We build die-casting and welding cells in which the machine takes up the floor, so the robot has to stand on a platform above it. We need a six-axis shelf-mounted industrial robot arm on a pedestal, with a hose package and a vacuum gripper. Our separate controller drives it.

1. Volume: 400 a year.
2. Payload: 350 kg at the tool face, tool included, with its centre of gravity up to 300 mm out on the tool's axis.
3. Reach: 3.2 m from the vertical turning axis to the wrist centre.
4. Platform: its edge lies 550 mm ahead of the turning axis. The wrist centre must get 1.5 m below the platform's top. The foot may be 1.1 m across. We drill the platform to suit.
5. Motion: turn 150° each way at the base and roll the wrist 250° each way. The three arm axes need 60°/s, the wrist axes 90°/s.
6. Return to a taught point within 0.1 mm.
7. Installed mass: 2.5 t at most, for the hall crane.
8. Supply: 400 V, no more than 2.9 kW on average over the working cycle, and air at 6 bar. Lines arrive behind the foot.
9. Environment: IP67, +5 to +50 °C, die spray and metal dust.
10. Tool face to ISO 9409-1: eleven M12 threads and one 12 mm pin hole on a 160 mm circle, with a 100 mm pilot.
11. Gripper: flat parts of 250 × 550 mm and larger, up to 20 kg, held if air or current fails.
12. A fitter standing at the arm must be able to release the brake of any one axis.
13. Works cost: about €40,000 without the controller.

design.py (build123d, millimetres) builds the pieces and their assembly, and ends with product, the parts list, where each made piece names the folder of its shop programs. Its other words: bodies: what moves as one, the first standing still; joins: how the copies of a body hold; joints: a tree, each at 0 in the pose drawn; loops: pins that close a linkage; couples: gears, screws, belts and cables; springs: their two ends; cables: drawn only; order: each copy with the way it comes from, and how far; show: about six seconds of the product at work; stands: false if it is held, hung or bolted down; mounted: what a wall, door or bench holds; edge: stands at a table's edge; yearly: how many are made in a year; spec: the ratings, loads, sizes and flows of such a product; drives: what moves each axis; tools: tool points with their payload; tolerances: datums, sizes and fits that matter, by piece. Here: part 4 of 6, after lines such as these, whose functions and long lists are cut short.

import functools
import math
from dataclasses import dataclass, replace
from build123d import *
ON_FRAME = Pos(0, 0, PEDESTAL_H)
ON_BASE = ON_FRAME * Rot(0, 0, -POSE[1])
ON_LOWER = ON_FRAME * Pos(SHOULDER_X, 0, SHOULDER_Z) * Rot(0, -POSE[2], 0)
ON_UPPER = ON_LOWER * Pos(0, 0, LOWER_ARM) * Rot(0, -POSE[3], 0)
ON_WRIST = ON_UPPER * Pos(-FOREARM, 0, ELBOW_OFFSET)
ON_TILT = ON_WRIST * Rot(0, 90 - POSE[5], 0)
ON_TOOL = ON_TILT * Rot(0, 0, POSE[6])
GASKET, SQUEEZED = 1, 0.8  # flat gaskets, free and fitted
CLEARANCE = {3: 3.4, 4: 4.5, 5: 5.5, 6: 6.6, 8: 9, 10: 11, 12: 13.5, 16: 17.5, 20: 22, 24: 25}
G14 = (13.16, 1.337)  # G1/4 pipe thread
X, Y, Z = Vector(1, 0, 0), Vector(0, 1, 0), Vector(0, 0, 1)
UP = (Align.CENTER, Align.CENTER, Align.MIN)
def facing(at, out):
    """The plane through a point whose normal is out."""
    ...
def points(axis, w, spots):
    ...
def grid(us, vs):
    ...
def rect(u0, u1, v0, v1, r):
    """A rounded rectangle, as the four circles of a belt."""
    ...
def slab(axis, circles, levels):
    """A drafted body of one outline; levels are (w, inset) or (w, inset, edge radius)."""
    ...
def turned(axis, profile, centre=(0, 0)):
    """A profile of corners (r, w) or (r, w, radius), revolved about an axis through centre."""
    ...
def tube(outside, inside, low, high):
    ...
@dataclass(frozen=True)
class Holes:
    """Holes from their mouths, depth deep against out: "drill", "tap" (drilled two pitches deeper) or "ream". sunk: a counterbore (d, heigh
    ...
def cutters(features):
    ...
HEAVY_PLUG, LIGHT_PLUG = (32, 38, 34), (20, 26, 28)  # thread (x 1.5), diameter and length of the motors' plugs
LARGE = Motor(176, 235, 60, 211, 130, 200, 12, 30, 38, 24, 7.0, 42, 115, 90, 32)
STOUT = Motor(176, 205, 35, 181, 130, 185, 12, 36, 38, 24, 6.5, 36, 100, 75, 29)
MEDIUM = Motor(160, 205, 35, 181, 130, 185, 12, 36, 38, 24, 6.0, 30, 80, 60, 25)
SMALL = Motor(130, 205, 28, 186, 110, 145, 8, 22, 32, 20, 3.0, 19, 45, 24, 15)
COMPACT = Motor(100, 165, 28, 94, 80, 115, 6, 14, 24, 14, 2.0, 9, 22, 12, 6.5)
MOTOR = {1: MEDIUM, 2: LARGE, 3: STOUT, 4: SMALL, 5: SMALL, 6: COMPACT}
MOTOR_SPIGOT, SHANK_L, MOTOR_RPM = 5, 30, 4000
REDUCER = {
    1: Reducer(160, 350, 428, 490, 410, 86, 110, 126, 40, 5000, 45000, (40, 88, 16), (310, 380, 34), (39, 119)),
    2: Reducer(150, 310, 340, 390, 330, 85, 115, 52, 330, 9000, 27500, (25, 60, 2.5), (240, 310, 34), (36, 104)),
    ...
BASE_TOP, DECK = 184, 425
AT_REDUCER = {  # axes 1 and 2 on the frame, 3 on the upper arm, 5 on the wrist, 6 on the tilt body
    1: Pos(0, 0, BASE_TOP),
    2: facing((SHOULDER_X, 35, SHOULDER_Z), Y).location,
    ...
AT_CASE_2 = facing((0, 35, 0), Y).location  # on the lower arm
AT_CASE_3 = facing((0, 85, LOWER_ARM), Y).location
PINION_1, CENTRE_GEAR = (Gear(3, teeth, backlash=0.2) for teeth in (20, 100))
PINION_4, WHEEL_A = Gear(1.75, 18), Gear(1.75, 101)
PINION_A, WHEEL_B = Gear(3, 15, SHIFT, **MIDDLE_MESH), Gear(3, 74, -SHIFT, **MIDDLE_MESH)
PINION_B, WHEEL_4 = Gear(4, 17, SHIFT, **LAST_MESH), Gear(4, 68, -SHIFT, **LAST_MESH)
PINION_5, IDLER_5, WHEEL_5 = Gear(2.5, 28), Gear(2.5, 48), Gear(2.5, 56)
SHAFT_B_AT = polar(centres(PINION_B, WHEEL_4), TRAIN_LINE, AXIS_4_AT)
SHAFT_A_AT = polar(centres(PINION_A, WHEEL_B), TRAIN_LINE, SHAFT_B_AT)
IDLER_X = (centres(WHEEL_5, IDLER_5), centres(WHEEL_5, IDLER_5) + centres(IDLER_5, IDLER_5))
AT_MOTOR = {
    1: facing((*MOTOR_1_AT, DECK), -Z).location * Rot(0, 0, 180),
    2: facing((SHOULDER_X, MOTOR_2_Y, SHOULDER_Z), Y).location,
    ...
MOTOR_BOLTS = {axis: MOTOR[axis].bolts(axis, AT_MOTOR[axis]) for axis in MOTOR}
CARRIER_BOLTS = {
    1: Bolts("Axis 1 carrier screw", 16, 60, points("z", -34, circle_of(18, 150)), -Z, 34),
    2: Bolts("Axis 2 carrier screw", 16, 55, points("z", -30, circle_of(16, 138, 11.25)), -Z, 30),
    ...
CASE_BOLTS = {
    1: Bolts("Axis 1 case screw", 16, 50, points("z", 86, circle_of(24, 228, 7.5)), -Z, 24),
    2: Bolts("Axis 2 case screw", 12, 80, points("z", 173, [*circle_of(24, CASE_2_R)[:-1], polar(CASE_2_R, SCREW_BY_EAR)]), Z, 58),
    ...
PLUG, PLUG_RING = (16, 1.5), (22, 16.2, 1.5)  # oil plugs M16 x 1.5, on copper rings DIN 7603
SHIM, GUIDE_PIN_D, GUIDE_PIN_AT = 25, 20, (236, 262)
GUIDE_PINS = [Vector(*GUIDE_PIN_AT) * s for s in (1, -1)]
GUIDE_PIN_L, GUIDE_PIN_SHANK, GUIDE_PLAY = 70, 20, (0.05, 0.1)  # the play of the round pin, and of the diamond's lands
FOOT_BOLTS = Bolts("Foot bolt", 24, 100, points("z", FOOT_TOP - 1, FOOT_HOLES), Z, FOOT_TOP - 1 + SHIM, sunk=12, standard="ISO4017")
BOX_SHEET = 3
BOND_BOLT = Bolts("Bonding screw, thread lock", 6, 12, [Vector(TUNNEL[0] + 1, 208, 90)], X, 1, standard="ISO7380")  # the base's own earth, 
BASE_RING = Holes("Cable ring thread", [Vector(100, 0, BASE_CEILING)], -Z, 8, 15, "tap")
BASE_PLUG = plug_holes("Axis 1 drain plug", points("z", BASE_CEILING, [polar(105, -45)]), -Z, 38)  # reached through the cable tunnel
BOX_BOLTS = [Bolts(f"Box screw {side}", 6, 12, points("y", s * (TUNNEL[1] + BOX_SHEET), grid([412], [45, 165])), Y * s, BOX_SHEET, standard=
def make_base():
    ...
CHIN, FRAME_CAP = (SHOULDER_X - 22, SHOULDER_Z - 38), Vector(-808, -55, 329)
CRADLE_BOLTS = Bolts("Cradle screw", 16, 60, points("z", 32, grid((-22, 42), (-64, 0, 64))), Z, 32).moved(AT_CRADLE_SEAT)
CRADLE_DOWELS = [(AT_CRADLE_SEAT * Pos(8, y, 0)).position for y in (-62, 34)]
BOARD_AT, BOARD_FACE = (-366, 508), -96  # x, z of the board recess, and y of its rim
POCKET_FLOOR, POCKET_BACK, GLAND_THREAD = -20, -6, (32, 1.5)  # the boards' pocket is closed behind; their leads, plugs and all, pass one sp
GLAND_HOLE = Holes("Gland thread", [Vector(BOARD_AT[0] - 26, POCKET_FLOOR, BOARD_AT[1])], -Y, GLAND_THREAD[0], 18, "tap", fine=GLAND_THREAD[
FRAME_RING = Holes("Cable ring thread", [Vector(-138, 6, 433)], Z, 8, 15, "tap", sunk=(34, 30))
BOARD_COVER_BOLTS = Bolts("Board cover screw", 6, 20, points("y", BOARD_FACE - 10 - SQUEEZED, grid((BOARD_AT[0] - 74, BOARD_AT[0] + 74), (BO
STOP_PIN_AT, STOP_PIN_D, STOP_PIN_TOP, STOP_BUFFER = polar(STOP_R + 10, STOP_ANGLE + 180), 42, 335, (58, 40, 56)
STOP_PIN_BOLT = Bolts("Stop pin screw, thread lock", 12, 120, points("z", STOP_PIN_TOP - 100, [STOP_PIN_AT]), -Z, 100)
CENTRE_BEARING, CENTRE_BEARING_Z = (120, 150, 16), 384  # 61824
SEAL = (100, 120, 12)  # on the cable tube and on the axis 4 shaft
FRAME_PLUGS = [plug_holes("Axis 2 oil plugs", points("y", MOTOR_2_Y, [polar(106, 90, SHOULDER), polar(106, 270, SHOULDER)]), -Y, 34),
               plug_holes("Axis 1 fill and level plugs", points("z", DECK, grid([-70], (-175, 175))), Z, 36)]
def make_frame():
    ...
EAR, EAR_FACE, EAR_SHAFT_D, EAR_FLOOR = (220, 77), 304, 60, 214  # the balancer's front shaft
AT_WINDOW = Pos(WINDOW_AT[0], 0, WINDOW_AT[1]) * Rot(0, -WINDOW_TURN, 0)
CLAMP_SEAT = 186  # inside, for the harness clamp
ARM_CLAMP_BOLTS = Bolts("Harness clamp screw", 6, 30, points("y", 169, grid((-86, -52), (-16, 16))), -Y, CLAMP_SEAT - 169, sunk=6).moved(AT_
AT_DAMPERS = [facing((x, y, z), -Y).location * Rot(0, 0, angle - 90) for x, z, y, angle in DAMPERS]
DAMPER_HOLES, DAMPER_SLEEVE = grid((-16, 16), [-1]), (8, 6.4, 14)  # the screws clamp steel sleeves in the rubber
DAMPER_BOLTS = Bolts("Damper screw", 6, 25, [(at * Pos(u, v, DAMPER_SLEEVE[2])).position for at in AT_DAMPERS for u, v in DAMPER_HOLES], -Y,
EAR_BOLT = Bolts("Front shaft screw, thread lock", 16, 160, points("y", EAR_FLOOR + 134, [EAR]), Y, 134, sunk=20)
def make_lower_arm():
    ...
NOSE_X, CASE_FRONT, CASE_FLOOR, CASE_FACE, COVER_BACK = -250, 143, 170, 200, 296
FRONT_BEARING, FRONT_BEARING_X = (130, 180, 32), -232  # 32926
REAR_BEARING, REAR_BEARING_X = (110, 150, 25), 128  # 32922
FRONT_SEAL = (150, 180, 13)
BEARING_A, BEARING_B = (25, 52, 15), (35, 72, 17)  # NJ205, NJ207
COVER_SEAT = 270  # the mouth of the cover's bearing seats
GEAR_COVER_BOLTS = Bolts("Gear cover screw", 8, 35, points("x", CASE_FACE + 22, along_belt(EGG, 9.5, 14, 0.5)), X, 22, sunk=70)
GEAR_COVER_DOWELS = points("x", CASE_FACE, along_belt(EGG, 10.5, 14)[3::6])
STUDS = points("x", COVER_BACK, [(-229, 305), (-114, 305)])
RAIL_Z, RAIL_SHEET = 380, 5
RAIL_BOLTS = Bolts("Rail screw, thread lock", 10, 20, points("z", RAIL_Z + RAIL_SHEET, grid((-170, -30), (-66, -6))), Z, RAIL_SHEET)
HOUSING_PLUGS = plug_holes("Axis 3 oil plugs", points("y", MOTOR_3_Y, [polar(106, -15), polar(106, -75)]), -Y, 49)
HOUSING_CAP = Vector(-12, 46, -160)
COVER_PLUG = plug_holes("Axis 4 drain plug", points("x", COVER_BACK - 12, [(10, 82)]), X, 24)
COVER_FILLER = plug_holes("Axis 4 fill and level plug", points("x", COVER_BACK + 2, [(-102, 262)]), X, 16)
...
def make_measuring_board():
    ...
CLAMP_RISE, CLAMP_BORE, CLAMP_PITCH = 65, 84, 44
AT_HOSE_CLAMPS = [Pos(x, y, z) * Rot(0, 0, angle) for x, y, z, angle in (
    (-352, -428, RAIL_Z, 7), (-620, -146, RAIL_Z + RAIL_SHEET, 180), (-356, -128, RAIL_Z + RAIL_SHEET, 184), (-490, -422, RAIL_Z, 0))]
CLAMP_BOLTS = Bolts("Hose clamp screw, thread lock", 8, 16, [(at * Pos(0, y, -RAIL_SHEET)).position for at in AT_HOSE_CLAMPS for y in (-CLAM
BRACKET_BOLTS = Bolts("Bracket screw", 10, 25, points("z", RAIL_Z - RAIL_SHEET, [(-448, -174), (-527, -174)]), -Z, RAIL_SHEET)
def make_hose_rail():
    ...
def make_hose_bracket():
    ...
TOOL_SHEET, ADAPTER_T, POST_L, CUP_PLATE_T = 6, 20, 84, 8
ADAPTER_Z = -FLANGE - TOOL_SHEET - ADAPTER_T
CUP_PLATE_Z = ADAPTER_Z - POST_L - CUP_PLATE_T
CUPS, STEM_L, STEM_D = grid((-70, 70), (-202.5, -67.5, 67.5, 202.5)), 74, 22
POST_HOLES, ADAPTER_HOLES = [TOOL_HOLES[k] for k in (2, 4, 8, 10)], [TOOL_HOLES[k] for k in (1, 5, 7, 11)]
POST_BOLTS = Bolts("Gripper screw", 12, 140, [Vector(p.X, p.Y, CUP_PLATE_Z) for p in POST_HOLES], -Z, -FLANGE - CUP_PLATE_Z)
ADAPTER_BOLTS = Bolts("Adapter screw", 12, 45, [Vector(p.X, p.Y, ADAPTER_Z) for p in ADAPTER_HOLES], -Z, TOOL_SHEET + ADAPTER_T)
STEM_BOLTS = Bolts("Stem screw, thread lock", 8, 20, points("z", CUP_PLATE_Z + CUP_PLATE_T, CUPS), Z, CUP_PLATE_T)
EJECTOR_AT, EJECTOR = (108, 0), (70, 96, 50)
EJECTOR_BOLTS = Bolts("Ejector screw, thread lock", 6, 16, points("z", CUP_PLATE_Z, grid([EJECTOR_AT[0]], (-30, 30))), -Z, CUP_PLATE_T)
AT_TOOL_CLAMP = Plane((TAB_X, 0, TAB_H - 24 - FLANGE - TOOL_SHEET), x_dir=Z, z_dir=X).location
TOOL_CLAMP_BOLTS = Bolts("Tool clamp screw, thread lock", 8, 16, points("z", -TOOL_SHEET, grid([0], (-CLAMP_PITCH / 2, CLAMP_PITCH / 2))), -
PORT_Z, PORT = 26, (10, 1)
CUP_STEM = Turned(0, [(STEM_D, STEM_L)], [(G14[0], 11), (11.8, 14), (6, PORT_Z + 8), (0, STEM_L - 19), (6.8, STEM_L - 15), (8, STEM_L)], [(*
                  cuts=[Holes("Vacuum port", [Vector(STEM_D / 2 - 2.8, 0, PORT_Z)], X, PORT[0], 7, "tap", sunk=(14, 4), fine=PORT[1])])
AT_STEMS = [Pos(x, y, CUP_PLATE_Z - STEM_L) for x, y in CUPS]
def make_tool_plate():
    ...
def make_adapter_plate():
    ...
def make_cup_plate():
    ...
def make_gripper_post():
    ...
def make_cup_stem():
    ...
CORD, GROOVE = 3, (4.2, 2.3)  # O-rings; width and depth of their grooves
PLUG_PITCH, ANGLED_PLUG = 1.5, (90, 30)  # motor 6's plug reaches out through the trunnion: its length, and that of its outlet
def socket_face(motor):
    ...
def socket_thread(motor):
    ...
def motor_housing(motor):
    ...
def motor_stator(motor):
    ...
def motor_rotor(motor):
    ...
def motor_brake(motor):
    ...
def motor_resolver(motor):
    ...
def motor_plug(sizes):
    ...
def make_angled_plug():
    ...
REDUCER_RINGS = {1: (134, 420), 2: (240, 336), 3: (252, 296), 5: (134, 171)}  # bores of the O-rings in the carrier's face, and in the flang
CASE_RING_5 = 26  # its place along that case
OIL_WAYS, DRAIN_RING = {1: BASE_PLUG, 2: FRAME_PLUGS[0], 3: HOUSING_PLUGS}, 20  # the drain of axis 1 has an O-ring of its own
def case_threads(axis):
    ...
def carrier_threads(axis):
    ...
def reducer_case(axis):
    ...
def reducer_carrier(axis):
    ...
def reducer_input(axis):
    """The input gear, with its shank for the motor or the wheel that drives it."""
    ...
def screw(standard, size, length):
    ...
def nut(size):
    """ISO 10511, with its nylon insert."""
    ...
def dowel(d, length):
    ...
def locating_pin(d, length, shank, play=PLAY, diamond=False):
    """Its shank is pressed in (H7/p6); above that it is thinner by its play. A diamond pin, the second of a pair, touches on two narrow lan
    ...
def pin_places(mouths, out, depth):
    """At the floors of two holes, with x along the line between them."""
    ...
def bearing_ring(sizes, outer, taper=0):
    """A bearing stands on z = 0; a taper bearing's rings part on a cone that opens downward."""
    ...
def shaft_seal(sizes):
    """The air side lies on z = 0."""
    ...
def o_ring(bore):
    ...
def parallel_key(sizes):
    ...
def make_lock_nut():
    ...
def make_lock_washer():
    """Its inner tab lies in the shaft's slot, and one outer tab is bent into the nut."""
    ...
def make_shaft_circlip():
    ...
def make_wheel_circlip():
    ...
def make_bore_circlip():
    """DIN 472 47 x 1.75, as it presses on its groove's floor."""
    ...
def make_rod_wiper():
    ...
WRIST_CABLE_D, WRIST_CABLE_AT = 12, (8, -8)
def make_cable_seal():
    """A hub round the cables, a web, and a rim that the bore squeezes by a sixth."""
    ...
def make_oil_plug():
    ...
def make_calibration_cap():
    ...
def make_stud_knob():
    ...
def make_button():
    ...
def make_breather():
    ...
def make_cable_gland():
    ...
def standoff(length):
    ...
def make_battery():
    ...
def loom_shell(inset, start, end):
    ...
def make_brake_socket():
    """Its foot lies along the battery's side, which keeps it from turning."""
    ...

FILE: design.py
def make_brake_plug():
    mouth, (y, z) = LOOM_SOCKET[0], LOOM_AT
    with BuildPart() as plug:
        add([loom_shell(1.5, mouth, mouth + 9), loom_shell(0.8, mouth - LOOM_PLUG_L, mouth)])
        add(slab("x", rect(y - 8, y - 4, z - 3, z + 3, 1), [(mouth - 10, 0), (mouth - 1, 0)]))  # the latch
    return plug.part


SOCKET_PLUG_L, LUG_TAIL = 160, 22


def socket(sizes):
    """Behind its flange a sealed back shell closes it on the cable."""
    d, side, pitch = sizes
    with BuildPart() as shell:
        Box(side, side, SOCKET_FLANGE, align=UP)
        add(tube(d, 0, -22, 26))
        with Locations((0, 0, SOCKET_FLANGE)):
            with GridLocations(pitch, pitch, 2, 2):
                Hole(CLEARANCE[4] / 2)
    return shell.part


def socket_plug(sizes):
    r = sizes[0] / 2
    return turned("z", [(r, 10), (r + 4, 10), (r + 4, 40), (r + 1, 42), (r + 1, 100), (17, 112), (17, SOCKET_PLUG_L - 6), (14, SOCKET_PLUG_L), (0, SOCKET_PLUG_L), (0, 26), (r, 26)])


def make_earth_lug():
    with BuildPart() as lug:
        add(slab("z", [(0, 0, 7), (-LUG_TAIL, 0, 4)], [(0, 0), (1, 0)]))
        Hole(3.2)
    return lug.part


AT_ARM_CLAMP = AT_WINDOW * facing((-69, CLAMP_SEAT, 0), Y).location
ARM_CLAMP_THREADS = ARM_CLAMP_BOLTS.seen_from(AT_ARM_CLAMP).tapped(15)


def make_harness_clamp():
    with BuildPart() as clamp:
        add(slab("y", [(-21, 4, 4), (21, 4, 4), (21, 18, 4), (0, 32, 18), (-21, 18, 4)], [(-23, 0), (23, 0)]))
        add([turned("y", [(0, -30), (13, -30), (13, 30), (0, 30)], (0, 32)), *ARM_CLAMP_THREADS.solids()], mode=Mode.SUBTRACT)
    return clamp.part


def make_cable_clamp():
    """A ring on a stud, with its bore along y."""
    with BuildPart() as clamp:
        add(turned("y", [(24, -18), (34, -18, 3), (34, 18, 3), (24, 18)], (0, 40)))
        add(turned("z", [(0, -12), (4, -12), (4, 0), (14, 0), (14, 11), (0, 11)]))
    return clamp.part


RING_RISE = 22


def make_wrist_cable_clamp():
    with BuildPart() as clamp:
        add(turned("y", [(WRIST_CABLE_D / 2 + 0.2, -8), (11, -8, 2), (11, 8, 2), (WRIST_CABLE_D / 2 + 0.2, 8)], (0, RING_RISE)))
        add(turned("z", [(0, -10), (3, -10), (3, 0), (7, 0), (7, RING_RISE - 8), (0, RING_RISE - 8)]))
    return clamp.part


CLAMP_THREADS = Holes("Foot", points("z", 0, grid([0], (-CLAMP_PITCH / 2, CLAMP_PITCH / 2))), -Z, 8, 14, "tap")
KNOB_THREAD = Holes("Knob", [Z * (CLAMP_RISE + 70)], Z, 8, 14, "tap")


def make_clamp_knob():
    return turned("z", [(0, -12), (4, -12), (4, 0), (9, 0), (9, 14), (17, 18, 2), (17, 38, 4), (0, 38)])


@functools.cache
def make_hose_clamp():
    """Its foot stands on z = 0, the hose runs along x."""
    with BuildPart() as clamp:
        add(slab("x", [(-30, 4, 4), (30, 4, 4), (0, CLAMP_RISE, 53)], [(-20, 0, 2), (20, 0, 2)]))
        add([slab("x", rect(y - 12, y + 12, z - 14, z + 14, 6), [(-15, 0), (15, 0)]) for y, z in ((-54, CLAMP_RISE), (54, CLAMP_RISE), (0, CLAMP_RISE + 56))])
        add([turned("x", [(0, -30), (CLAMP_BORE / 2, -30), (CLAMP_BORE / 2, 30), (0, 30)], (0, CLAMP_RISE)), *cutters([CLAMP_THREADS, KNOB_THREAD])], mode=Mode.SUBTRACT)
    return clamp.part


@functools.cache
def make_hose_trumpet():
    r = CLAMP_BORE / 2
    return turned("x", [(35, -78), (39, -78), (r, -66), *((r - dip, x + k) for x in (-56, -44, -32) for dip, k in ((0, -2), (1.5, 0), (0, 2))), (r, 20), (r + 3, 20), (r + 6, 42, 2), (r, 42), (35, 24)], (0, CLAMP_RISE))


EJECTOR_THREADS = EJECTOR_BOLTS.tapped()
EJECTOR_INLET = Vector(EJECTOR_AT[0] + EJECTOR[0] / 2 + 62, 14, CUP_PLATE_Z + CUP_PLATE_T + 26)

EJECTOR_SOCKET, M12_PLUG = Vector(EJECTOR_AT[0] + EJECTOR[0] / 2, -28, EJECTOR_INLET.Z), (12, 1, 9, 42)  # for the valves' lead: thread, pitch, its length and the plug's


def make_ejector():
    (x, y), (length, width, high), z = EJECTOR_AT, EJECTOR, CUP_PLATE_Z + CUP_PLATE_T
    with BuildPart() as ejector:
        add(slab("z", rect(x - length / 2, x + length / 2, y - width / 2, y + width / 2, 6), [(z, 0), (z + high, 0, 3)]))
        add(turned("x", [(0, x), (15, x), (15, EJECTOR_INLET.X - 20), (8, EJECTOR_INLET.X - 16), (8, EJECTOR_INLET.X), (0, EJECTOR_INLET.X)], (EJECTOR_INLET.Y, EJECTOR_INLET.Z)))
        add(tube(M12_PLUG[0], 0, -1, M12_PLUG[2] + 2).moved(facing(EJECTOR_SOCKET, X).location))
        add(EJECTOR_THREADS.solids(), mode=Mode.SUBTRACT)
    return ejector.part


def make_ejector_plug():
    d, _, deep, length = M12_PLUG
    return turned("z", [(d / 2, 2), (7.5, 2), (7.5, 14), (6.5, 15), (6.5, length - 10), (4, length), (0, length), (0, deep + 2), (d / 2, deep + 2)])


FITTING_L = 30


@functools.cache
def make_tube_fitting():
    r = PORT[0] / 2
    return turned("z", [(2.5, -5), (r, -5), (r, 0), (6.8, 0), (6.8, 3), (8, 3), (8, FITTING_L - 3), (6, FITTING_L - 3), (6, FITTING_L), (4.1, FITTING_L), (4.1, 12), (2.5, 12)])


@functools.cache
def make_cup_fitting():
    with BuildPart() as fitting:
        with BuildSketch():
            RegularPolygon(8.5, 6, major_radius=False)
        extrude(amount=-6)
        add([tube(G14[0], 0, 0, 9.5), tube(11, 0, -14, -6)])
        Hole(3)
    return fitting.part


@functools.cache
def make_suction_cup():
    return turned("z", [(5.5, -6), (10, -6), (10, -10), (32, -13), (45, -26), (42, -26), (30, -18), (5.5, -15)])


# ---------------------------------------------------------------- places of the copies
ON = {"base": ON_BASE, "frame": ON_FRAME, "lower arm": ON_LOWER, "upper arm": ON_UPPER, "forearm": ON_WRIST, "tilt": ON_TILT, "flange": ON_TOOL, "balancer": ON_BALANCER}
MOTOR_BODY = {1: "frame", 2: "frame", 3: "upper arm", 4: "upper arm", 5: "forearm", 6: "tilt"}
ON_MOTOR = {axis: ON[body] * AT_MOTOR[axis] for axis, body in MOTOR_BODY.items()}
ON_CARRIER = {1: ON_BASE * AT_REDUCER[1], 2: ON_FRAME * AT_REDUCER[2], 3: ON_UPPER * AT_REDUCER[3], 5: ON_TILT * AT_REDUCER[5], 6: ON_TOOL * AT_REDUCER[6]}
ON_CASE = {1: ON_FRAME * AT_REDUCER[1], 2: ON_LOWER * AT_CASE_2, 3: ON_LOWER * AT_CASE_3, 5: ON_WRIST * AT_REDUCER[5], 6: ON_TILT * AT_REDUCER[6]}
ON_BOARDS, ON_SLEEVE = ON_FRAME * AT_BOARDS, ON_BALANCER * Pos(0, 0, SLEEVE_Z)
ON_AXIS_4, ON_EAR = ON_UPPER * AT_AXIS_4, ON_LOWER * along_z("y", EAR)
ON_SIDES = [ON_BALANCER * along_z("y", sign=s) for s in (-1, 1)]
ON_PIVOTS = [ON_FRAME * ON_CRADLE * along_z("y", sign=s) for s in (-1, 1)]
ON_STUBS = [ON_WRIST * along_z("y", (x, 0), -1) for x in IDLER_X]
ON_HOSE_CLAMPS = [*(ON_UPPER * at for at in AT_HOSE_CLAMPS), ON_TOOL * AT_TOOL_CLAMP]
ON_STEMS = [ON_TOOL * at * Rot(0, 0, 180 * (x < 0)) for at, (x, _) in zip(AT_STEMS, CUPS)]
ON_SOCKETS = [ON_BASE * facing(p, X).location for p in SOCKETS]
FLIP = Rot(180, 0, 0)
TRUMPET_CLAMPS = (0, 1, 4)
OIL_PLUGS = [("base", BASE_PLUG), *(("frame", holes) for holes in FRAME_PLUGS), *(("upper arm", holes) for holes in (HOUSING_PLUGS, COVER_PLUG, COVER_FILLER)), ("forearm", replace(WRIST_PLUGS, at=[p - Y * SQUEEZED for p in WRIST_PLUGS.at]))]


def way(place, direction):
    return (place * Pos(direction)).position - place.position


def meshed(place, gear, mate_place, mate):
    """A gear's place, turned so that its teeth fall into its mate's gaps."""
    seen = lambda own, other: math.degrees(math.atan2((at := (own.inverse() * other).position).Y, at.X))
    same_way = way(place, Z).dot(way(mate_place, Z)) > 0
    return place * Rot(0, 0, (seen(place, mate_place) + (180 + (1 if same_way else -1) * seen(mate_place, place) * mate.teeth) / gear.teeth) % (360 / gear.teeth))


ON_SECOND = meshed(ON_UPPER * along_z("x", SHAFT_B_AT), PINION_B, ON_AXIS_4, WHEEL_4)
ON_FIRST = meshed(ON_UPPER * along_z("x", SHAFT_A_AT), PINION_A, ON_SECOND, WHEEL_B)
ON_WHEEL_5 = ON_WRIST * along_z("y", sign=-1)
ON_IDLERS = [first := meshed(ON_STUBS[0], IDLER_5, ON_WHEEL_5, WHEEL_5), meshed(ON_STUBS[1], IDLER_5, first, IDLER_5)]
ON_PINION = {1: meshed(ON_MOTOR[1], PINION_1, ON_CASE[1], CENTRE_GEAR), 4: meshed(ON_MOTOR[4], PINION_4, ON_FIRST, WHEEL_A), 5: meshed(ON_MOTOR[5], PINION_5, ON_IDLERS[1], IDLER_5)}
ON_ROTOR = {axis: ON_PINION.get(axis, at) for axis, at in ON_MOTOR.items()}
ON_INPUT = {axis: Plane(ON_CASE[axis].position, way(ON_MOTOR[axis], X), way(ON_CASE[axis], Z)).location for axis in (2, 3, 6)}  # keyed to their motors
ON_SOCKET = {axis: at * facing(socket_face(MOTOR[axis]), X).location for axis, at in ON_MOTOR.items()}
ON_PLATES = [ON_SLEEVE, ON_SLEEVE * FLIP, ON_ROD * Pos(0, 0, PISTON_FACE + PLATE_T) * FLIP]
AT_COVER_PINS, AT_CRADLE_PINS = pin_places(GEAR_COVER_DOWELS, X, 15), pin_places(CRADLE_DOWELS, CRADLE_BOLTS.out, 21)
AT_GUIDE_PINS = pin_places(GUIDE_PINS, Z, SHIM + GUIDE_PIN_SHANK)
PACK_Z = (SPRING_FLOOR, SLEEVE_Z + PLATE_T)

BEARINGS = {  # designation, sizes, places
    "Centre gear bearing": ("deep groove ball bearing 61824 C3", CENTRE_BEARING, [ON_FRAME * Pos(0, 0, CENTRE_BEARING_Z)]),
    "Axis 4 front bearing": ("tapered roller bearing 32926", FRONT_BEARING, [ON_AXIS_4 * Pos(0, 0, FRONT_BEARING_X)]),
    "Axis 4 rear bearing": ("tapered roller bearing 32922", REAR_BEARING, [ON_AXIS_4 * Pos(0, 0, NUT_X) * FLIP]),
    "First shaft bearing": ("cylindrical roller bearing NJ205", BEARING_A, [ON_FIRST * Pos(0, 0, z) for z in (FIRST_SHAFT.start, COVER_SEAT)]),
    "Second shaft bearing": ("cylindrical roller bearing NJ207", BEARING_B, [ON_SECOND * Pos(0, 0, z) for z in (SECOND_SHAFT.start, COVER_SEAT)]),
    "Idler bearing": ("deep groove ball bearing 6204 C3", IDLER_BEARING, [at * Pos(0, 0, IDLER_BEARING_Z) for at in ON_STUBS]),
    "Support bearing": ("deep groove ball bearing 61920-2RS C3, sealed", SUPPORT_BEARING, [ON_WRIST * along_z("y") * Pos(0, 0, SUPPORT_BEARING_Y)]),
    "Pivot bearing": ("spherical roller bearing BS2-2210-2RS, sealed", PIVOT_BEARING, [at * Pos(0, 0, PIVOT_FLOOR) for at in ON_SIDES]),
    "Eye bearing": ("spherical roller bearing BS2-2212-2RS, sealed", EYE_BEARING, [ON_EAR * Pos(0, 0, EYE_SIDES[0])]),
}
SCREWS = {
    "base": [FOOT_BOLTS, CARRIER_BOLTS[1].moved(AT_REDUCER[1]), *BOX_BOLTS, *PANEL_BOLTS, SOCKET_BOLTS, EARTH_BOLT, BOND_BOLT],
    "frame": [CASE_BOLTS[1].moved(AT_REDUCER[1]), STOP_PIN_BOLT, MOTOR_BOLTS[1], MOTOR_BOLTS[2], CARRIER_BOLTS[2].moved(AT_REDUCER[2]), BOARD_COVER_BOLTS, BOARD_BOLTS.moved(AT_BOARDS), BATTERY_BOLTS.moved(AT_BOARDS),
              LOOM_BOLT.moved(AT_BOARDS), CRADLE_BOLTS, *(bolts.moved(ON_CRADLE) for bolts in PIVOT_BOLTS.values())],
    "lower arm": [CASE_BOLTS[2].moved(AT_CASE_2), CASE_BOLTS[3].moved(AT_CASE_3), DAMPER_BOLTS, ARM_CLAMP_BOLTS, EAR_BOLT],
    "upper arm": [CARRIER_BOLTS[3].moved(AT_REDUCER[3]), MOTOR_BOLTS[3], MOTOR_BOLTS[4], GEAR_COVER_BOLTS, RAIL_BOLTS, BRACKET_BOLTS, CLAMP_BOLTS],
    "forearm": [TUBE_BOLTS, OVAL_BOLTS, WRIST_BOLTS, CASE_BOLTS[5].moved(AT_REDUCER[5]), STUB_BOLTS, MOTOR_BOLTS[5], *WRIST_COVER_BOLTS.values()],
    "tilt": [CARRIER_BOLTS[5].moved(AT_REDUCER[5]), TRUNNION_BOLTS, MOTOR_BOLTS[6], CASE_BOLTS[6].moved(AT_REDUCER[6])],
    "flange": [CARRIER_BOLTS[6].moved(AT_REDUCER[6]), ADAPTER_BOLTS, POST_BOLTS, STEM_BOLTS, EJECTOR_BOLTS, TOOL_CLAMP_BOLTS],
    "balancer": [POT_BOLTS, REAR_COVER_BOLTS, CLAMP_RING_BOLTS],
}
NUTS = {  # body, and screws with the thickness that each clamps
    "Socket nut": ("base", [(SOCKET_BOLTS, SOCKET_FLANGE + BOX_SHEET)]), "Panel nut": ("base", [*((bolts, 2 * BOX_SHEET) for bolts in PANEL_BOLTS), (EARTH_BOLT, BOX_SHEET + 2)]),
    "Bracket nut": ("upper arm", [(BRACKET_BOLTS, 2 * RAIL_SHEET)])}
AT_LUGS = [facing(EARTH_BOLT.at[0] - X, X).location, facing(EARTH_BOLT.at[0] - X * (BOX_SHEET + 1), -X).location, facing(BOND_BOLT.at[0] - X, X).location]
AT_RINGS = [facing(holes.at[0], holes.out).location * Rot(0, 0, 90) for holes in (BASE_RING, FRAME_RING)]
PLACED = {bolts.name: bolts.moved(ON[body]) for body, sets in SCREWS.items() for bolts in sets}


def at_mouths(place, holes, sunk=0.0):
    return [place * facing(p - holes.out * sunk, holes.out).location for p in holes.at]


def screws(name):
    bolts = PLACED[name]
    return [at * screw(bolts.standard, bolts.size, bolts.length) for at in at_mouths(Location(), bolts)]


def nuts(name):
    body, sets = NUTS[name]
    return [at * FLIP * nut(bolts.size) for bolts, grip in sets for at in at_mouths(ON[body], bolts, grip)]


def motors(motor, piece):
    return [(ON_ROTOR if piece is motor_rotor else ON_MOTOR)[axis] * piece(motor) for axis in MOTOR if MOTOR[axis] is motor]


def motor_ring(motor):
    return Pos(0, 0, CORD / 2 - GROOVE[1]) * o_ring(motor.pilot + 4)


def reducer_ring(axis, flange):
    at = ON_CASE[axis] * Pos(0, 0, CASE_RING_5 if axis == 5 else REDUCER[axis].back + CORD / 2 - GROOVE[1]) if flange else ON_CARRIER[axis] * Pos(0, 0, GROOVE[1] - CORD / 2)
    return at * o_ring(REDUCER_RINGS[axis][flange])


def rings(name, outer):
    designation, sizes, places = BEARINGS[name]
    return [at * bearing_ring(sizes, outer, 6 * designation.startswith("tapered")) for at in places]


def main_rings(axis, outer):
    (front, back), sizes = REDUCER[axis].rows, REDUCER[axis].main
    return [(ON_CASE if outer else ON_CARRIER)[axis] * at * bearing_ring(sizes, outer, 16) for at in (Pos(0, 0, front), Pos(0, 0, back + sizes[2]) * FLIP)]


def keyed(place, key, d, z):
    return place * facing((d / 2 - key[3], 0, z), X).location * Rot(0, 0, 90) * parallel_key(key)


def motor_keys(*axes):
    return [keyed(ON_ROTOR[axis], MOTOR[axis].key, MOTOR[axis].shank, MOTOR[axis].nose - SHANK_L / 2) for axis in axes]


def each(places, piece):
    return [at * piece for at in places]


if __name__ == "__main__":
    assembly = Compound(children=[
        ON_FLOOR * Pos(0, 0, RING_T) * make_pedestal_shell(),  # Pedestal shell-1
        ON_FLOOR * make_floor_ring(),  # Floor ring-1
        ON_FLOOR * Pos(0, 0, RING_T + SHELL_H) * make_pedestal_top(),  # Pedestal top-1

        *each([ON_BASE * at for at in AT_BLOCKS], make_pedestal_block()),  # Pedestal block
        *each([ON_BASE * at for at in AT_SHIMS], make_foot_shim()),  # Foot shim
        ON_BASE * AT_GUIDE_PINS[0] * locating_pin(GUIDE_PIN_D, GUIDE_PIN_L, GUIDE_PIN_SHANK, GUIDE_PLAY[0]),  # Guide pin-1
        ON_BASE * AT_GUIDE_PINS[1] * locating_pin(GUIDE_PIN_D, GUIDE_PIN_L, GUIDE_PIN_SHANK, GUIDE_PLAY[1], diamond=True),  # Diamond guide pin-1
        ON_BASE * make_base(),  # Base-1
        ON_BASE * make_cable_tube(),  # Cable tube-1
        ON_BASE * make_box_hood(),  # Box hood-1
        ON_BASE * make_connector_panel(),  # Connector panel-1
        ON_SOCKETS[0] * socket(HEAVY_SOCKET),  # Power socket-1
        ON_SOCKETS[0] * socket_plug(HEAVY_SOCKET),  # Power plug-1
        ON_SOCKETS[1] * socket(LIGHT_SOCKET),  # Socket-1
        ON_SOCKETS[1] * socket_plug(LIGHT_SOCKET),  # Socket plug-1
        ON_SOCKETS[2] * socket(LIGHT_SOCKET),  # Air coupling-1
        ON_SOCKETS[2] * socket_plug(LIGHT_SOCKET),  # Air plug-1
        *each([ON_BASE * at for at in AT_LUGS], make_earth_lug()),  # Earth lug
        ON_FRAME * make_frame(),  # Frame-1
        ON_FRAME * Pos(*STOP_PIN_AT) * make_stop_pin(),  # Stop pin-1
        ON_FRAME * Pos(*STOP_PIN_AT, STOP_PIN.start + 2) * tube(*STOP_BUFFER[:2], 0, STOP_BUFFER[2]),  # Stop buffer-1
        *each([ON_FRAME * Pos(0, 0, DECK - 0.5) * FLIP, ON_AXIS_4 * Pos(0, 0, COVER_BACK + 4.5) * FLIP], shaft_seal(SEAL)),  # Tube seal
        ON_PINION[1] * make_axis_1_pinion(),  # Axis 1 pinion-1
        ON_BOARDS * make_board_cover(),  # Board cover-1
        ON_FRAME * along_z("y", sign=-1) * Pos(0, 0, -BOARD_FACE - (GASKET - SQUEEZED) / 2) * make_board_gasket(),  # Board gasket-1
        ON_BOARDS * Pos(0, 0, BRAKE_BOARD_Z) * make_brake_release_board(),  # Brake release board-1
        ON_BOARDS * Pos(0, 0, MEASURING_BOARD_Z) * FLIP * make_measuring_board(),  # Measuring board-1
        *each([ON_BOARDS * Pos(*p, BRAKE_BOARD_Z) * FLIP for p in BOARD_POSTS], standoff(STANDOFF_L)),  # Standoff
        *each([ON_BOARDS * Pos(*p, MEASURING_BOARD_Z - BOARD_T) * FLIP for p in BOARD_POSTS[:2]], standoff(BATTERY_STANDOFF_L)),  # Battery standoff
        ON_BOARDS * make_battery(),  # Battery pack-1
        ON_BOARDS * make_brake_socket(),  # Brake socket-1
        ON_BOARDS * make_brake_plug(),  # Brake plug-1
        *each([ON_BOARDS * Pos(*p, BUTTON_SEAT) for p in BUTTONS], make_button()),  # Brake button
        ON_BOARDS * Pos(*BREATHER_AT, BUTTON_SEAT) * make_breather(),  # Breather-1
        at_mouths(ON_FRAME, GLAND_HOLE)[0] * make_cable_gland(),  # Cable gland-1
        ON_LOWER * make_lower_arm(),  # Lower arm-1
        *each([ON_LOWER * at for at in AT_DAMPERS], make_damper()),  # Damper
        *each(at_mouths(ON_LOWER, DAMPER_BOLTS, DAMPER_BOLTS.grip), tube(*DAMPER_SLEEVE[:2], 0, DAMPER_SLEEVE[2])),  # Damper sleeve
        ON_LOWER * AT_ARM_CLAMP * make_harness_clamp(),  # Harness clamp-1
        ON_UPPER * make_arm_housing(),  # Arm housing-1
        ON_UPPER * make_gear_cover(),  # Gear cover-1
        ON_UPPER * AT_COVER_PINS[0] * dowel(10, 30),  # Gear cover dowel-1
        ON_UPPER * AT_COVER_PINS[1] * locating_pin(10, 30, 15, diamond=True),  # Gear cover diamond pin-1
        ON_AXIS_4 * make_axis_4_shaft(),  # Axis 4 shaft-1
        ON_AXIS_4 * Pos(0, 0, NOSE_X + 1) * shaft_seal(FRONT_SEAL),  # Axis 4 front seal-1
        ON_AXIS_4 * Pos(0, 0, SHAFT_FRONT + 2) * make_cable_seal(),  # Cable seal-1
        ON_AXIS_4 * Pos(0, 0, NUT_X) * make_lock_washer(),  # Lock washer-1
        ON_AXIS_4 * Pos(0, 0, NUT_X + LOCK_WASHER) * make_lock_nut(),  # Lock nut-1
        ON_AXIS_4 * make_axis_4_wheel(),  # Axis 4 wheel-1
        keyed(ON_AXIS_4, KEY_4, SEAT_D["4"], KEY_X["4"]),  # Axis 4 key-1
        ON_SECOND * make_second_shaft(),  # Second shaft-1
        ON_SECOND * make_second_wheel(),  # Second wheel-1
        keyed(ON_SECOND, KEY_B, SEAT_D["B"], KEY_X["B"]),  # Second key-1
        ON_FIRST * make_first_shaft(),  # First shaft-1
        ON_FIRST * make_first_wheel(),  # First wheel-1
        keyed(ON_FIRST, KEY_A, SEAT_D["A"], KEY_X["A"]),  # First key-1
        ON_PINION[4] * make_axis_4_pinion(),  # Axis 4 pinion-1
        *each(ON_STUDS := [ON_UPPER * facing(p, out).location for p, out in ((STUDS[0] - X, X), (STUDS[1] - X, X), (CLAMP_POST, -Z))], make_stud()),  # Stud
        *each([at * Pos(0, 0, STUD_L) for at in ON_STUDS[:2]], make_stud_knob()),  # Stud knob
        *each([ON_STUDS[2] * Pos(0, 0, STUD_L), ON_BASE * AT_RINGS[0], ON_FRAME * AT_RINGS[1]], make_cable_clamp()),  # Cable clamp
        ON_WRIST * make_forearm_tube(),  # Forearm tube-1
        ON_WRIST * along_z("y", sign=-1) * Pos(0, 0, SQUEEZED - OVAL_FACE) * make_forearm_cover(),  # Forearm cover-1
        ON_WRIST * along_z("y", sign=-1) * Pos(0, 0, -OVAL_FACE - (GASKET - SQUEEZED) / 2) * make_forearm_gasket(),  # Forearm gasket-1
        ON_WRIST * make_wrist_housing(),  # Wrist housing-1
        ON_WRIST * Pos(Y * -SQUEEZED) * make_wrist_gear_cover(),  # Wrist gear cover-1
        ON_WRIST * FLIP * Pos(Y * -SQUEEZED) * make_wrist_cable_cover(),  # Wrist cable cover-1
        *each([ON_WRIST * along_z("y", sign=s) * Pos(0, 0, WRIST_SIDE - (GASKET - SQUEEZED) / 2) for s in (-1, 1)], make_wrist_gasket()),  # Wrist gasket
        ON_PINION[5] * make_axis_5_pinion(),  # Axis 5 pinion-1
        *each(ON_STUBS, make_idler_stub()),  # Idler stub
        *each(ON_IDLERS, make_idler()),  # Idler
        *each([at * Pos(0, 0, CIRCLIP_Z + 0.05) for at in ON_IDLERS], make_bore_circlip()),  # Bore circlip
        *each([at * Pos(0, 0, CIRCLIP_Z + 0.05) for at in ON_STUBS], make_shaft_circlip()),  # Shaft circlip
        at_mouths(ON_WRIST, WRIST_RING)[0] * Rot(0, 0, 78) * make_wrist_cable_clamp(),  # Wrist cable clamp-1
        ON_WHEEL_5 * make_axis_5_wheel(),  # Axis 5 wheel-1
        keyed(ON_WHEEL_5, KEY_5, SEAT_D["5"], (AXIS_5_WHEEL.start + AXIS_5_WHEEL.end) / 2),  # Axis 5 key-1
        ON_WHEEL_5 * Pos(0, 0, AXIS_5_WHEEL.end + 0.05) * make_wheel_circlip(),  # Wheel circlip-1
        ON_TILT * make_tilt_body(),  # Tilt body-1
        ON_TILT * along_z("y") * make_trunnion(),  # Trunnion-1
        ON_TILT * make_motor_plate(),  # Motor plate-1
        ON_TOOL * make_tool_flange(),  # Tool flange-1
        ON_FRAME * ON_CRADLE * make_balancer_cradle(),  # Balancer cradle-1
        ON_FRAME * AT_CRADLE_PINS[0] * dowel(16, 45),  # Cradle dowel-1
        ON_FRAME * AT_CRADLE_PINS[1] * locating_pin(16, 45, 21, diamond=True),  # Cradle diamond pin-1
        *each(ON_PIVOTS, make_pivot_pin()),  # Pivot pin
        ON_BALANCER * make_balancer_front_housing(),  # Balancer front housing-1
        ON_BALANCER * make_balancer_rear_housing(),  # Balancer rear housing-1
        ON_BALANCER * make_balancer_cover(),  # Balancer cover-1
        ON_BALANCER * make_guide_bar(),  # Guide bar-1
        ON_BALANCER * make_guide_ring(),  # Guide ring-1
        ON_BALANCER * make_clamp_ring(),  # Clamp ring-1
        ON_BALANCER * Pos(0, 0, CLAMP_RING.start) * make_rod_wiper(),  # Rod wiper-1
        *each(at_mouths(ON_BALANCER, REAR_CLAMPING, 19), dowel(REAR_CLAMPING.d, 10)),  # Sealing plug
        *each([ON_BALANCER * Pos(0, 0, z) for z in PACK_Z], make_outer_spring()),  # Outer spring
        *each([ON_BALANCER * Pos(0, 0, z + SEAT_STEP) for z in PACK_Z], make_inner_spring()),  # Inner spring
        ON_SLEEVE * make_spring_sleeve(),  # Spring sleeve-1
        ON_SLEEVE * Pos(0, 0, -SLEEVE_BUSH[2] / 2) * tube(*SLEEVE_BUSH[1::-1], 0, SLEEVE_BUSH[2]),  # Sleeve bush-1
        *each(ON_PLATES, make_spring_plate()),  # Spring plate
        ON_ROD * make_balancer_rod(),  # Balancer rod-1
        ON_ROD * make_piston_hub(),  # Piston hub-1
        ON_ROD * Pos(0, 0, PISTON_END - PISTON_BUSH[2]) * tube(*PISTON_BUSH[1::-1], 0, PISTON_BUSH[2]),  # Piston bush-1
        ON_ROD * make_rod_eye(),  # Rod eye-1
        ON_EAR * make_front_shaft(),  # Front shaft-1
        ON_EAR * make_eye_spacer(),  # Eye spacer-1
        ON_UPPER * Pos(0, 0, RAIL_Z) * make_hose_rail(),  # Hose rail-1
        ON_UPPER * Pos(0, 0, RAIL_Z - RAIL_SHEET) * make_hose_bracket(),  # Hose bracket-1
        *each(ON_HOSE_CLAMPS, make_hose_clamp()),  # Hose clamp
        *each([ON_HOSE_CLAMPS[k] for k in TRUMPET_CLAMPS], make_hose_trumpet()),  # Hose trumpet
        at_mouths(ON_HOSE_CLAMPS[-1], KNOB_THREAD)[0] * make_clamp_knob(),  # Clamp knob-1
        ON_TOOL * make_tool_plate(),  # Tool plate-1
        ON_TOOL * facing(TOOL_HOLES[0] + Z * 14, -Z).location * dowel(12, 36),  # Tool pin-1
        ON_TOOL * Pos(0, 0, ADAPTER_Z) * make_adapter_plate(),  # Adapter plate-1
        *each([ON_TOOL * Pos(p.X, p.Y, ADAPTER_Z - POST_L) for p in POST_HOLES], make_gripper_post()),  # Gripper post
        ON_TOOL * Pos(0, 0, CUP_PLATE_Z) * make_cup_plate(),  # Cup plate-1
        ON_TOOL * make_ejector(),  # Ejector-1
        ON_TOOL * facing(EJECTOR_SOCKET, X).location * make_ejector_plug(),  # Ejector plug-1
        *each(ON_STEMS, make_cup_stem()),  # Cup stem
        *each(ON_STEMS, make_cup_fitting()),  # Cup fitting
        *each(ON_STEMS, make_suction_cup()),  # Suction cup
        *each([at_mouths(at, CUP_STEM.cuts[0])[0] for at in ON_STEMS], make_tube_fitting()),  # Tube fitting
        *each(ON_PLUGS := [at for place, holes in OIL_PLUGS for at in at_mouths(ON[place], holes)], tube(*PLUG_RING[:2], 0, PLUG_RING[2])),  # Plug ring
        *each([at * Pos(0, 0, PLUG_RING[2]) for at in ON_PLUGS], make_oil_plug()),  # Oil plug
        *each([ON_FRAME * facing(FRAME_CAP + Y, -Y).location, ON_UPPER * facing(HOUSING_CAP, -Y).location], make_calibration_cap()),  # Calibration cap
        *each([ON_SOCKET[axis] for axis in (1, 2, 3)], motor_plug(HEAVY_PLUG)),  # Heavy motor plug
        *each([ON_SOCKET[axis] for axis in (4, 5)], motor_plug(LIGHT_PLUG)),  # Motor plug
        ON_SOCKET[6] * make_angled_plug(),  # Angled motor plug-1
        *motor_keys(1, 2, 3),  # Large motor key
        *motor_keys(4, 5),  # Small motor key
        *motor_keys(6),  # Compact motor key
        *motors(LARGE, motor_housing),  # Large motor housing
        *motors(LARGE, motor_stator),  # Large motor stator
        *motors(LARGE, motor_rotor),  # Large motor rotor
        *motors(LARGE, motor_brake),  # Large motor brake
        *motors(LARGE, motor_resolver),  # Large motor resolver
        *motors(LARGE, motor_ring),  # Large motor O-ring
        *motors(STOUT, motor_housing),  # Stout motor housing
        *motors(STOUT, motor_stator),  # Stout motor stator
        *motors(STOUT, motor_rotor),  # Stout motor rotor
        *motors(STOUT, motor_brake),  # Stout motor brake
        *motors(STOUT, motor_resolver),  # Stout motor resolver
        *motors(STOUT, motor_ring),  # Stout motor O-ring
        *motors(MEDIUM, motor_housing),  # Medium motor housing
        *motors(MEDIUM, motor_stator),  # Medium motor stator
        *motors(MEDIUM, motor_rotor),  # Medium motor rotor
        *motors(MEDIUM, motor_brake),  # Medium motor brake
        *motors(MEDIUM, motor_resolver),  # Medium motor resolver
        *motors(MEDIUM, motor_ring),  # Medium motor O-ring
        *motors(SMALL, motor_housing),  # Small motor housing
        *motors(SMALL, motor_stator),  # Small motor stator
        *motors(SMALL, motor_rotor),  # Small motor rotor
        *motors(SMALL, motor_brake),  # Small motor brake
        *motors(SMALL, motor_resolver),  # Small motor resolver
        *motors(SMALL, motor_ring),  # Small motor O-ring
        *motors(COMPACT, motor_housing),  # Compact motor housing
        *motors(COMPACT, motor_stator),  # Compact motor stator
        *motors(COMPACT, motor_rotor),  # Compact motor rotor
        *motors(COMPACT, motor_brake),  # Compact motor brake
        *motors(COMPACT, motor_resolver),  # Compact motor resolver
        *motors(COMPACT, motor_ring),  # Compact motor O-ring
        ON_CASE[1] * reducer_case(1),  # Axis 1 reducer case-1
        ON_CARRIER[1] * reducer_carrier(1),  # Axis 1 reducer carrier-1
        ON_CASE[1] * reducer_input(1),  # Axis 1 reducer input-1
        *main_rings(1, outer=True),  # Axis 1 main bearing outer ring
        *main_rings(1, outer=False),  # Axis 1 main bearing inner ring
        reducer_ring(1, flange=False),  # Axis 1 carrier O-ring-1
        reducer_ring(1, flange=True),  # Axis 1 case O-ring-1
        ON_CARRIER[1] * Pos(BASE_PLUG.at[0].X, BASE_PLUG.at[0].Y, GROOVE[1] - CORD / 2) * o_ring(DRAIN_RING),  # Drain O-ring-1
        ON_CASE[2] * reducer_case(2),  # Axis 2 reducer case-1
        ON_CARRIER[2] * reducer_carrier(2),  # Axis 2 reducer carrier-1
        ON_INPUT[2] * reducer_input(2),  # Axis 2 reducer input-1
        *main_rings(2, outer=True),  # Axis 2 main bearing outer ring
        *main_rings(2, outer=False),  # Axis 2 main bearing inner ring
        reducer_ring(2, flange=False),  # Axis 2 carrier O-ring-1
        reducer_ring(2, flange=True),  # Axis 2 case O-ring-1
        ON_CASE[3] * reducer_case(3),  # Axis 3 reducer case-1
        ON_CARRIER[3] * reducer_carrier(3),  # Axis 3 reducer carrier-1
        ON_INPUT[3] * reducer_input(3),  # Axis 3 reducer input-1
        reducer_ring(3, flange=False),  # Axis 3 carrier O-ring-1
        reducer_ring(3, flange=True),  # Axis 3 case O-ring-1
        ON_CASE[5] * reducer_case(5),  # Axis 5 reducer case-1
        ON_CARRIER[5] * reducer_carrier(5),  # Axis 5 reducer carrier-1
        ON_CASE[5] * reducer_input(5),  # Axis 5 reducer input-1
        reducer_ring(5, flange=False),  # Axis 5 carrier O-ring-1
        reducer_ring(5, flange=True),  # Axis 5 case O-ring-1
        ON_CASE[6] * reducer_case(6),  # Axis 6 reducer case-1
        ON_CARRIER[6] * reducer_carrier(6),  # Axis 6 reducer carrier-1
        ON_INPUT[6] * reducer_input(6),  # Axis 6 reducer input-1
        *rings("Centre gear bearing", outer=True),  # Centre gear bearing outer ring
        *rings("Centre gear bearing", outer=False),  # Centre gear bearing inner ring
        *rings("Axis 4 front bearing", outer=True),  # Axis 4 front bearing outer ring
        *rings("Axis 4 front bearing", outer=False),  # Axis 4 front bearing inner ring
        *rings("Axis 4 rear bearing", outer=True),  # Axis 4 rear bearing outer ring
        *rings("Axis 4 rear bearing", outer=False),  # Axis 4 rear bearing inner ring
        *rings("First shaft bearing", outer=True),  # First shaft bearing outer ring
        *rings("First shaft bearing", outer=False),  # First shaft bearing inner ring
        *rings("Second shaft bearing", outer=True),  # Second shaft bearing outer ring
        *rings("Second shaft bearing", outer=False),  # Second shaft bearing inner ring
        *rings("Idler bearing", outer=True),  # Idler bearing outer ring
        *rings("Idler bearing", outer=False),  # Idler bearing inner ring
        *rings("Support bearing", outer=True),  # Support bearing outer ring
        *rings("Support bearing", outer=False),  # Support bearing inner ring
        *rings("Pivot bearing", outer=True),  # Pivot bearing outer ring
        *rings("Pivot bearing", outer=False),  # Pivot bearing inner ring
        *rings("Eye bearing", outer=True),  # Eye bearing outer ring
        *rings("Eye bearing", outer=False),  # Eye bearing inner ring
        *screws("Foot bolt"),  # Foot bolt
        *screws("Axis 1 carrier screw"),  # Axis 1 carrier screw
        *screws("Box screw left"),  # Box screw left
        *screws("Box screw right"),  # Box screw right
        *screws("Panel screw left"),  # Panel screw left
        *screws("Panel screw right"),  # Panel screw right
        *screws("Socket screw"),  # Socket screw
        *screws("Earth screw"),  # Earth screw
        *screws("Bonding screw, thread lock"),  # Bonding screw, thread lock
        *screws("Axis 1 case screw"),  # Axis 1 case screw
        *screws("Stop pin screw, thread lock"),  # Stop pin screw, thread lock
        *screws("Axis 1 motor screw"),  # Axis 1 motor screw
        *screws("Axis 2 motor screw"),  # Axis 2 motor screw
        *screws("Axis 2 carrier screw"),  # Axis 2 carrier screw
        *screws("Board cover screw"),  # Board cover screw
        *screws("Board screw"),  # Board screw
        *screws("Battery screw"),  # Battery screw
        *screws("Brake socket screw"),  # Brake socket screw
        *screws("Cradle screw"),  # Cradle screw
        *screws("Pivot screw left, thread lock"),  # Pivot screw left, thread lock
        *screws("Pivot screw right, thread lock"),  # Pivot screw right, thread lock
        *screws("Axis 2 case screw"),  # Axis 2 case screw
        *screws("Axis 3 case screw"),  # Axis 3 case screw
        *screws("Damper screw"),  # Damper screw
        *screws("Harness clamp screw"),  # Harness clamp screw
        *screws("Front shaft screw, thread lock"),  # Front shaft screw, thread lock
        *screws("Axis 3 carrier screw"),  # Axis 3 carrier screw
        *screws("Axis 3 motor screw"),  # Axis 3 motor screw
        *screws("Axis 4 motor screw"),  # Axis 4 motor screw
        *screws("Gear cover screw"),  # Gear cover screw
        *screws("Rail screw, thread lock"),  # Rail screw, thread lock
        *screws("Bracket screw"),  # Bracket screw
        *screws("Hose clamp screw, thread lock"),  # Hose clamp screw, thread lock
        *screws("Forearm screw"),  # Forearm screw
        *screws("Forearm cover screw, thread lock"),  # Forearm cover screw, thread lock
        *screws("Wrist screw"),  # Wrist screw
        *screws("Axis 5 case screw"),  # Axis 5 case screw
        *screws("Idler screw"),  # Idler screw
        *screws("Axis 5 motor screw"),  # Axis 5 motor screw
        *screws("Wrist cover screw left"),  # Wrist cover screw left
        *screws("Wrist cover screw right"),  # Wrist cover screw right
        *screws("Axis 5 carrier screw"),  # Axis 5 carrier screw
        *screws("Trunnion screw"),  # Trunnion screw
        *screws("Axis 6 motor screw"),  # Axis 6 motor screw
        *screws("Axis 6 case screw"),  # Axis 6 case screw
        *screws("Tool flange screw"),  # Tool flange screw
        *screws("Adapter screw"),  # Adapter screw
        *screws("Gripper screw"),  # Gripper screw
        *screws("Stem screw, thread lock"),  # Stem screw, thread lock
        *screws("Ejector screw, thread lock"),  # Ejector screw, thread lock
        *screws("Tool clamp screw, thread lock"),  # Tool clamp screw, thread lock
        *screws("Balancer screw"),  # Balancer screw
        *screws("Balancer cover screw, thread lock"),  # Balancer cover screw, thread lock
        *screws("Clamp ring screw"),  # Clamp ring screw
        *nuts("Socket nut"),  # Socket nut
        *nuts("Panel nut"),  # Panel nut
        *nuts("Bracket nut"),  # Bracket nut
    ])

# ---------------------------------------------------------------- parts list
WHITE, GREY, YELLOW = "#e9ebee paint", "#41464d paint", "#e8b619 plastic"
MADE = [  # material, finish, pieces
    ("ductile iron", WHITE, ["Base", "Frame", "Lower arm", "Arm housing", "Forearm tube", "Axis 4 shaft", "Tilt body", "Balancer front housing", "Balancer rear housing", "Balancer cradle", "Rod eye"]),
    ("ductile iron", "steel", ["Spring plate"]),
    ("aluminium A356", WHITE, ["Wrist housing", "Gear cover", "Wrist gear cover", "Wrist cable cover", "Board cover"]),  # the first two come from the foundry heat-treated to T6
    ("mild steel S235", GREY, ["Pedestal shell", "Floor ring", "Pedestal top", "Pedestal block"]),
    ("mild steel S235", "zinc steel", ["Foot shim", "Tool plate"]),
    ("structural steel S355", "zinc steel", ["Hose rail"]),
    ("structural steel S355", "#b08a3c zinc steel", ["Hose bracket"]),
    ("steel DC01", WHITE, ["Box hood"]),
    ("steel DC01", GREY, ["Connector panel", "Forearm cover"]),
    ("case-hardening steel 16MnCr5", "steel", ["Axis 1 pinion", "Axis 4 pinion", "First shaft", "First wheel", "Second shaft", "Second wheel", "Axis 4 wheel", "Axis 5 pinion", "Idler", "Axis 5 wheel"]),
    ("steel C45", "steel", ["Cable tube", "Idler stub", "Trunnion", "Tool flange", "Balancer rod", "Guide bar", "Piston hub", "Spring sleeve", "Front shaft", "Eye spacer"]),
    ("steel C45", WHITE, ["Stop pin", "Stud", "Motor plate", "Balancer cover", "Clamp ring", "Pivot pin"]),
    ("spring steel", "black paint", ["Outer spring", "Inner spring"]),
    ("phosphor bronze", "bronze", ["Guide ring"]),
    ("aluminium 6061-T6", "aluminium", ["Adapter plate", "Gripper post"]),
    ("aluminium 6061-T6", "black paint", ["Cup plate", "Cup stem"]),
    ("rubber NBR", "black rubber", ["Board gasket", "Forearm gasket", "Wrist gasket", "Damper"]),
    ("FR4", "green", ["Brake release board", "Measuring board"]),
]
MOTOR_NAMES = {LARGE: "Large", STOUT: "Stout", MEDIUM: "Medium", SMALL: "Small", COMPACT: "Compact"}
MOTOR_PARTS = {"housing": ("aluminium", 0.24), "stator": ("steel", 0.42), "rotor": ("steel", 0.23), "brake": ("steel", 0.09), "resolver": ("steel", 0.02)}  # with their shares of its mass


def bought(name, material, finish, grams, **words):
    return {"bought": name, "material": material, "finish": finish, "grams": round(grams), **words}


def ring_grams(bore, outside, width):
    return [(ring, share * 0.0047 * (outside ** 2 - bore ** 2) * width) for ring, share in (("outer", 0.6), ("inner", 0.4))]


def thread(male, d, pitch, start, end):
    return {"male": male, "d": d, "pitch": pitch, "from": Z * start, "to": Z * end}


def threads_of(*groups):
    return [{"male": False, "d": holes.d, "pitch": holes.pitch, "from": p, "to": p - holes.out * holes.depth} for holes in groups if holes for p in holes.at]


PIECES = {name: {"folder": name.lower().replace(" ", "_"), "material": material, "finish": finish} for material, finish, names in MADE for name in names}
for name, sizes in {"Stud": STUD, "Axis 4 shaft": AXIS_4_SHAFT, "Balancer rod": BALANCER_ROD, "Piston hub": PISTON_HUB, "Cup stem": CUP_STEM}.items():
    PIECES[name]["threads"] = [thread(male, d, pitch, start, end) for d, pitch, male, start, end in sizes.threads]
PIECES["Rod eye"]["threads"] = threads_of(EYE_CUTS[-1])
PIECES["Gear cover"]["threads"] = threads_of(GEAR_COVER_CUTS[-2])
PIECES["Arm housing"]["threads"] = threads_of(*(cut for cut in ARM_HOUSING_CUTS if cut.name == "Clamp post thread"))
for name, bolts in PLACED.items():
    PIECES[name] = {"bought": f"{bolts.standard} M{bolts.size}x{bolts.length}", "finish": "zinc steel"}
for name, (_, sets) in NUTS.items():
    PIECES[name] = {"bought": f"ISO10511 M{sets[0][0].size}", "finish": "zinc steel"}

for motor, size in MOTOR_NAMES.items():
    for part, (material, share) in MOTOR_PARTS.items():
        PIECES[f"{size} motor {part}"] = bought(f"AC servo motor 400 V {motor.kw} kW {motor.rated} N m, up to {MOTOR_RPM} rpm, with resolver and 24 V brake of {motor.brake} N m", material, WHITE if part == "housing" else "steel", 1000 * motor.kg * share)
    PIECES[f"{size} motor housing"]["threads"] = threads_of(socket_thread(motor))
    PIECES[f"{size} motor O-ring"] = {"bought": f"ORING {motor.pilot + 4}x{CORD}"}
for axis, gear in REDUCER.items():  # those with O-rings run in the oil of their joint
    name = f"cycloidal reducer {gear.ratio}:1, {gear.rated} N m turning, {2.5 * gear.rated:g} N m holding and starting, with main bearings for {gear.tilting} N m and {'output seal' if axis in REDUCER_RINGS else 'seals, greased for life'}"
    for part, kg, tapped in zip(("case", "carrier", "input"), gear.kg, (case_threads(axis), carrier_threads(axis), None)):
        PIECES[f"Axis {axis} reducer {part}"] = bought(name, "steel", "steel" if part == "input" else WHITE, 1000 * kg, threads=threads_of(tapped))
    for ring, grams in ring_grams(*gear.main) if gear.main else ():
        PIECES[f"Axis {axis} main bearing {ring} ring"] = bought(name, "steel", "steel", grams)
    for part, bore in zip(("carrier", "case"), REDUCER_RINGS.get(axis, ())):
        PIECES[f"Axis {axis} {part} O-ring"] = {"bought": f"ORING {bore}x{CORD}"}
for name, (designation, (bore, outside, width), _) in BEARINGS.items():
    for ring, grams in ring_grams(bore, outside, width):
        PIECES[f"{name} {ring} ring"] = bought(f"{designation}, {bore} x {outside} x {width}", "steel", "steel", grams)
for name, (width, height, length, _) in {"Axis 4 key": KEY_4, "Second key": KEY_B, "First key": KEY_A, "Axis 5 key": KEY_5, "Large motor key": LARGE.key, "Small motor key": SMALL.key, "Compact motor key": COMPACT.key}.items():
    PIECES[name] = bought(f"parallel key DIN6885 A {width} x {height} x {length}, steel C45", "steel", "steel", 0.007 * width * height * length)
PIECES |= {
    **{name: bought(f"{kind} locating pin {GUIDE_PIN_D} x {GUIDE_PIN_L}, shank p6, head {GUIDE_PIN_D - play:g}, hardened and ground", "steel", "steel", grams)
       for name, kind, play, grams in zip(("Guide pin", "Diamond guide pin"), ("round", "diamond"), GUIDE_PLAY, (170, 125))},
    "Gear cover dowel": {"bought": "ISO2338 10x30"}, "Cradle dowel": {"bought": "ISO2338 16x45"}, "Tool pin": {"bought": "ISO2338 12x36"},
    "Gear cover diamond pin": bought("diamond locating pin 10 x 30, shank p6, hardened and ground", "steel", "steel", 15), "Cradle diamond pin": bought("diamond locating pin 16 x 45, shank p6, hardened and ground", "steel", "steel", 55),
    "Tube seal": bought("rotary shaft seal {} x {} x {}, type A, nbr".format(*SEAL), "rubber", "black rubber", 91),
    "Axis 4 front seal": bought("rotary shaft seal {} x {} x {}, type A, nbr".format(*FRONT_SEAL), "rubber", "black rubber", 210),
    "Sleeve bush": bought("wrapped composite bush {} x {} x {}".format(*SLEEVE_BUSH), "steel", "bronze", 300),
    "Piston bush": bought("wrapped composite bush {} x {} x {}".format(*PISTON_BUSH), "steel", "bronze", 115),
    "Lock nut": bought("bearing lock nut KM22, M110x2", "steel", "steel", 930, threads=[thread(False, *NUT_THREAD, 0, 19)]),
    "Lock washer": bought("tab washer MB22, DIN 5406", "steel", "steel", 90),
    "Bore circlip": bought("bore circlip DIN 472 47 x 1.75, groove 49.5 x 1.85", "spring steel", "blackened steel", 6.5),
    "Shaft circlip": bought("shaft circlip DIN 471 20 x 1.2, groove 19 x 1.3", "spring steel", "blackened steel", 1.3),
    "Wheel circlip": bought("shaft circlip DIN 471 24 x 1.2, groove 22.9 x 1.3", "spring steel", "blackened steel", 1.8),
    "Drain O-ring": {"bought": f"ORING {DRAIN_RING}x{CORD}"},
    "Rod wiper": bought("metal-cased rod wiper {} x {} x {}, nbr".format(*WIPER), "rubber", "black rubber", 28),
    "Sealing plug": bought("expander sealing plug for a 9 mm hole", "steel", "zinc steel", 4),
    "Stop buffer": bought("polyurethane tube {} x {}, 90 Shore A, {} long".format(*STOP_BUFFER), "rubber", "black rubber", 85),
    "Cable seal": bought("split cable entry seal for a 72 mm pipe and two 12 mm cables, nbr, IP67", "rubber", "black rubber", 140),
    "Oil plug": bought("screw plug DIN908 M16x1.5, steel, hexagon socket 8", "steel", "zinc steel", 22, threads=[thread(True, *PLUG, 0, -12)]),
    "Plug ring": bought("flat sealing ring DIN 7603 16 x 22 x 1.5, copper, for M16", "copper, annealed", "copper", 2),
    "Damper sleeve": bought("steel spacer sleeve {} x {} x {}".format(*DAMPER_SLEEVE), "steel", "zinc steel", 2),
    "Calibration cap": bought("soft protection plug for a 16 mm hole", "TPE", "black plastic", 15),
    "Cable gland": bought("split cable gland M32 x 1.5 for leads with plugs, insert for seven of 4 mm and one of 6 mm, nylon, IP68", "PA6", "grey plastic", 35, threads=[thread(True, *GLAND_THREAD, 0, -9)]),
    "Stud knob": bought("knurled knob M8 x 12", "PA6", "black plastic", 18, threads=[thread(True, 8, 1.25, 0, -12)]),
    "Brake button": bought("snap-in silicone push button for a board switch, 9 mm hole, IP67", "silicone", "black rubber", 1),
    "Breather": bought("pressure-equalising vent M12x1.5, IP67", "PA6", "grey plastic", 3, threads=[thread(True, 12, 1.5, 0, -6)]),
    **{name: bought(f"male-female hexagon standoff M3 x {length} + 6, 5.5 across flats, brass", "brass", "brass", length / 5, threads=[thread(True, 3, 0.5, 0, -6), thread(False, 3, 0.5, length, length - 6)])
       for name, length in (("Standoff", STANDOFF_L), ("Battery standoff", BATTERY_STANDOFF_L))},
    "Battery pack": bought("lithium primary battery pack 10.8 V 3.6 Ah, with fuse, blocking diode and plug", "ABS", "black plastic", 100),
    "Brake socket": bought("keyed and latching wire-to-wire socket, 16 ways of 3 mm pitch, 250 V 7 A, with a screw foot", "PA6", "black plastic", 7),
    "Brake plug": bought("keyed and latching wire-to-wire plug, 16 ways of 3 mm pitch, 250 V 7 A", "PA6", "black plastic", 5),
    "Power socket": bought("keyed circular flange socket, shell size 36, 22 contacts, 600 V 41 A lasting and 80 A for 5 s, with flange gasket and sealed back shell, IP67 on both sides", "aluminium", "aluminium", 260),
    "Power plug": bought("keyed circular cable plug, shell size 36, 22 contacts, 600 V 41 A lasting and 80 A for 5 s, IP67", "aluminium", "dark grey paint", 480),
    "Socket": bought("keyed circular flange socket, shell size 22, 19 contacts, 250 V 13 A, with flange gasket and sealed back shell, IP67 on both sides", "aluminium", "aluminium", 110),
    "Socket plug": bought("keyed circular cable plug, shell size 22, 19 contacts, 250 V 13 A, IP67", "aluminium", "dark grey paint", 240),
    "Air coupling": bought("flange quick coupling for compressed air, 10 bar", "aluminium", "aluminium", 110),
    "Air plug": bought("hose plug of the quick coupling, 10 bar", "aluminium", "dark grey paint", 240),
    "Heavy motor plug": bought("keyed hybrid motor plug on M32x1.5 for power, brake and resolver, IP67, 600 V 55 A", "brass", WHITE, 150, threads=[thread(True, HEAVY_PLUG[0], PLUG_PITCH, 0, -7)]),
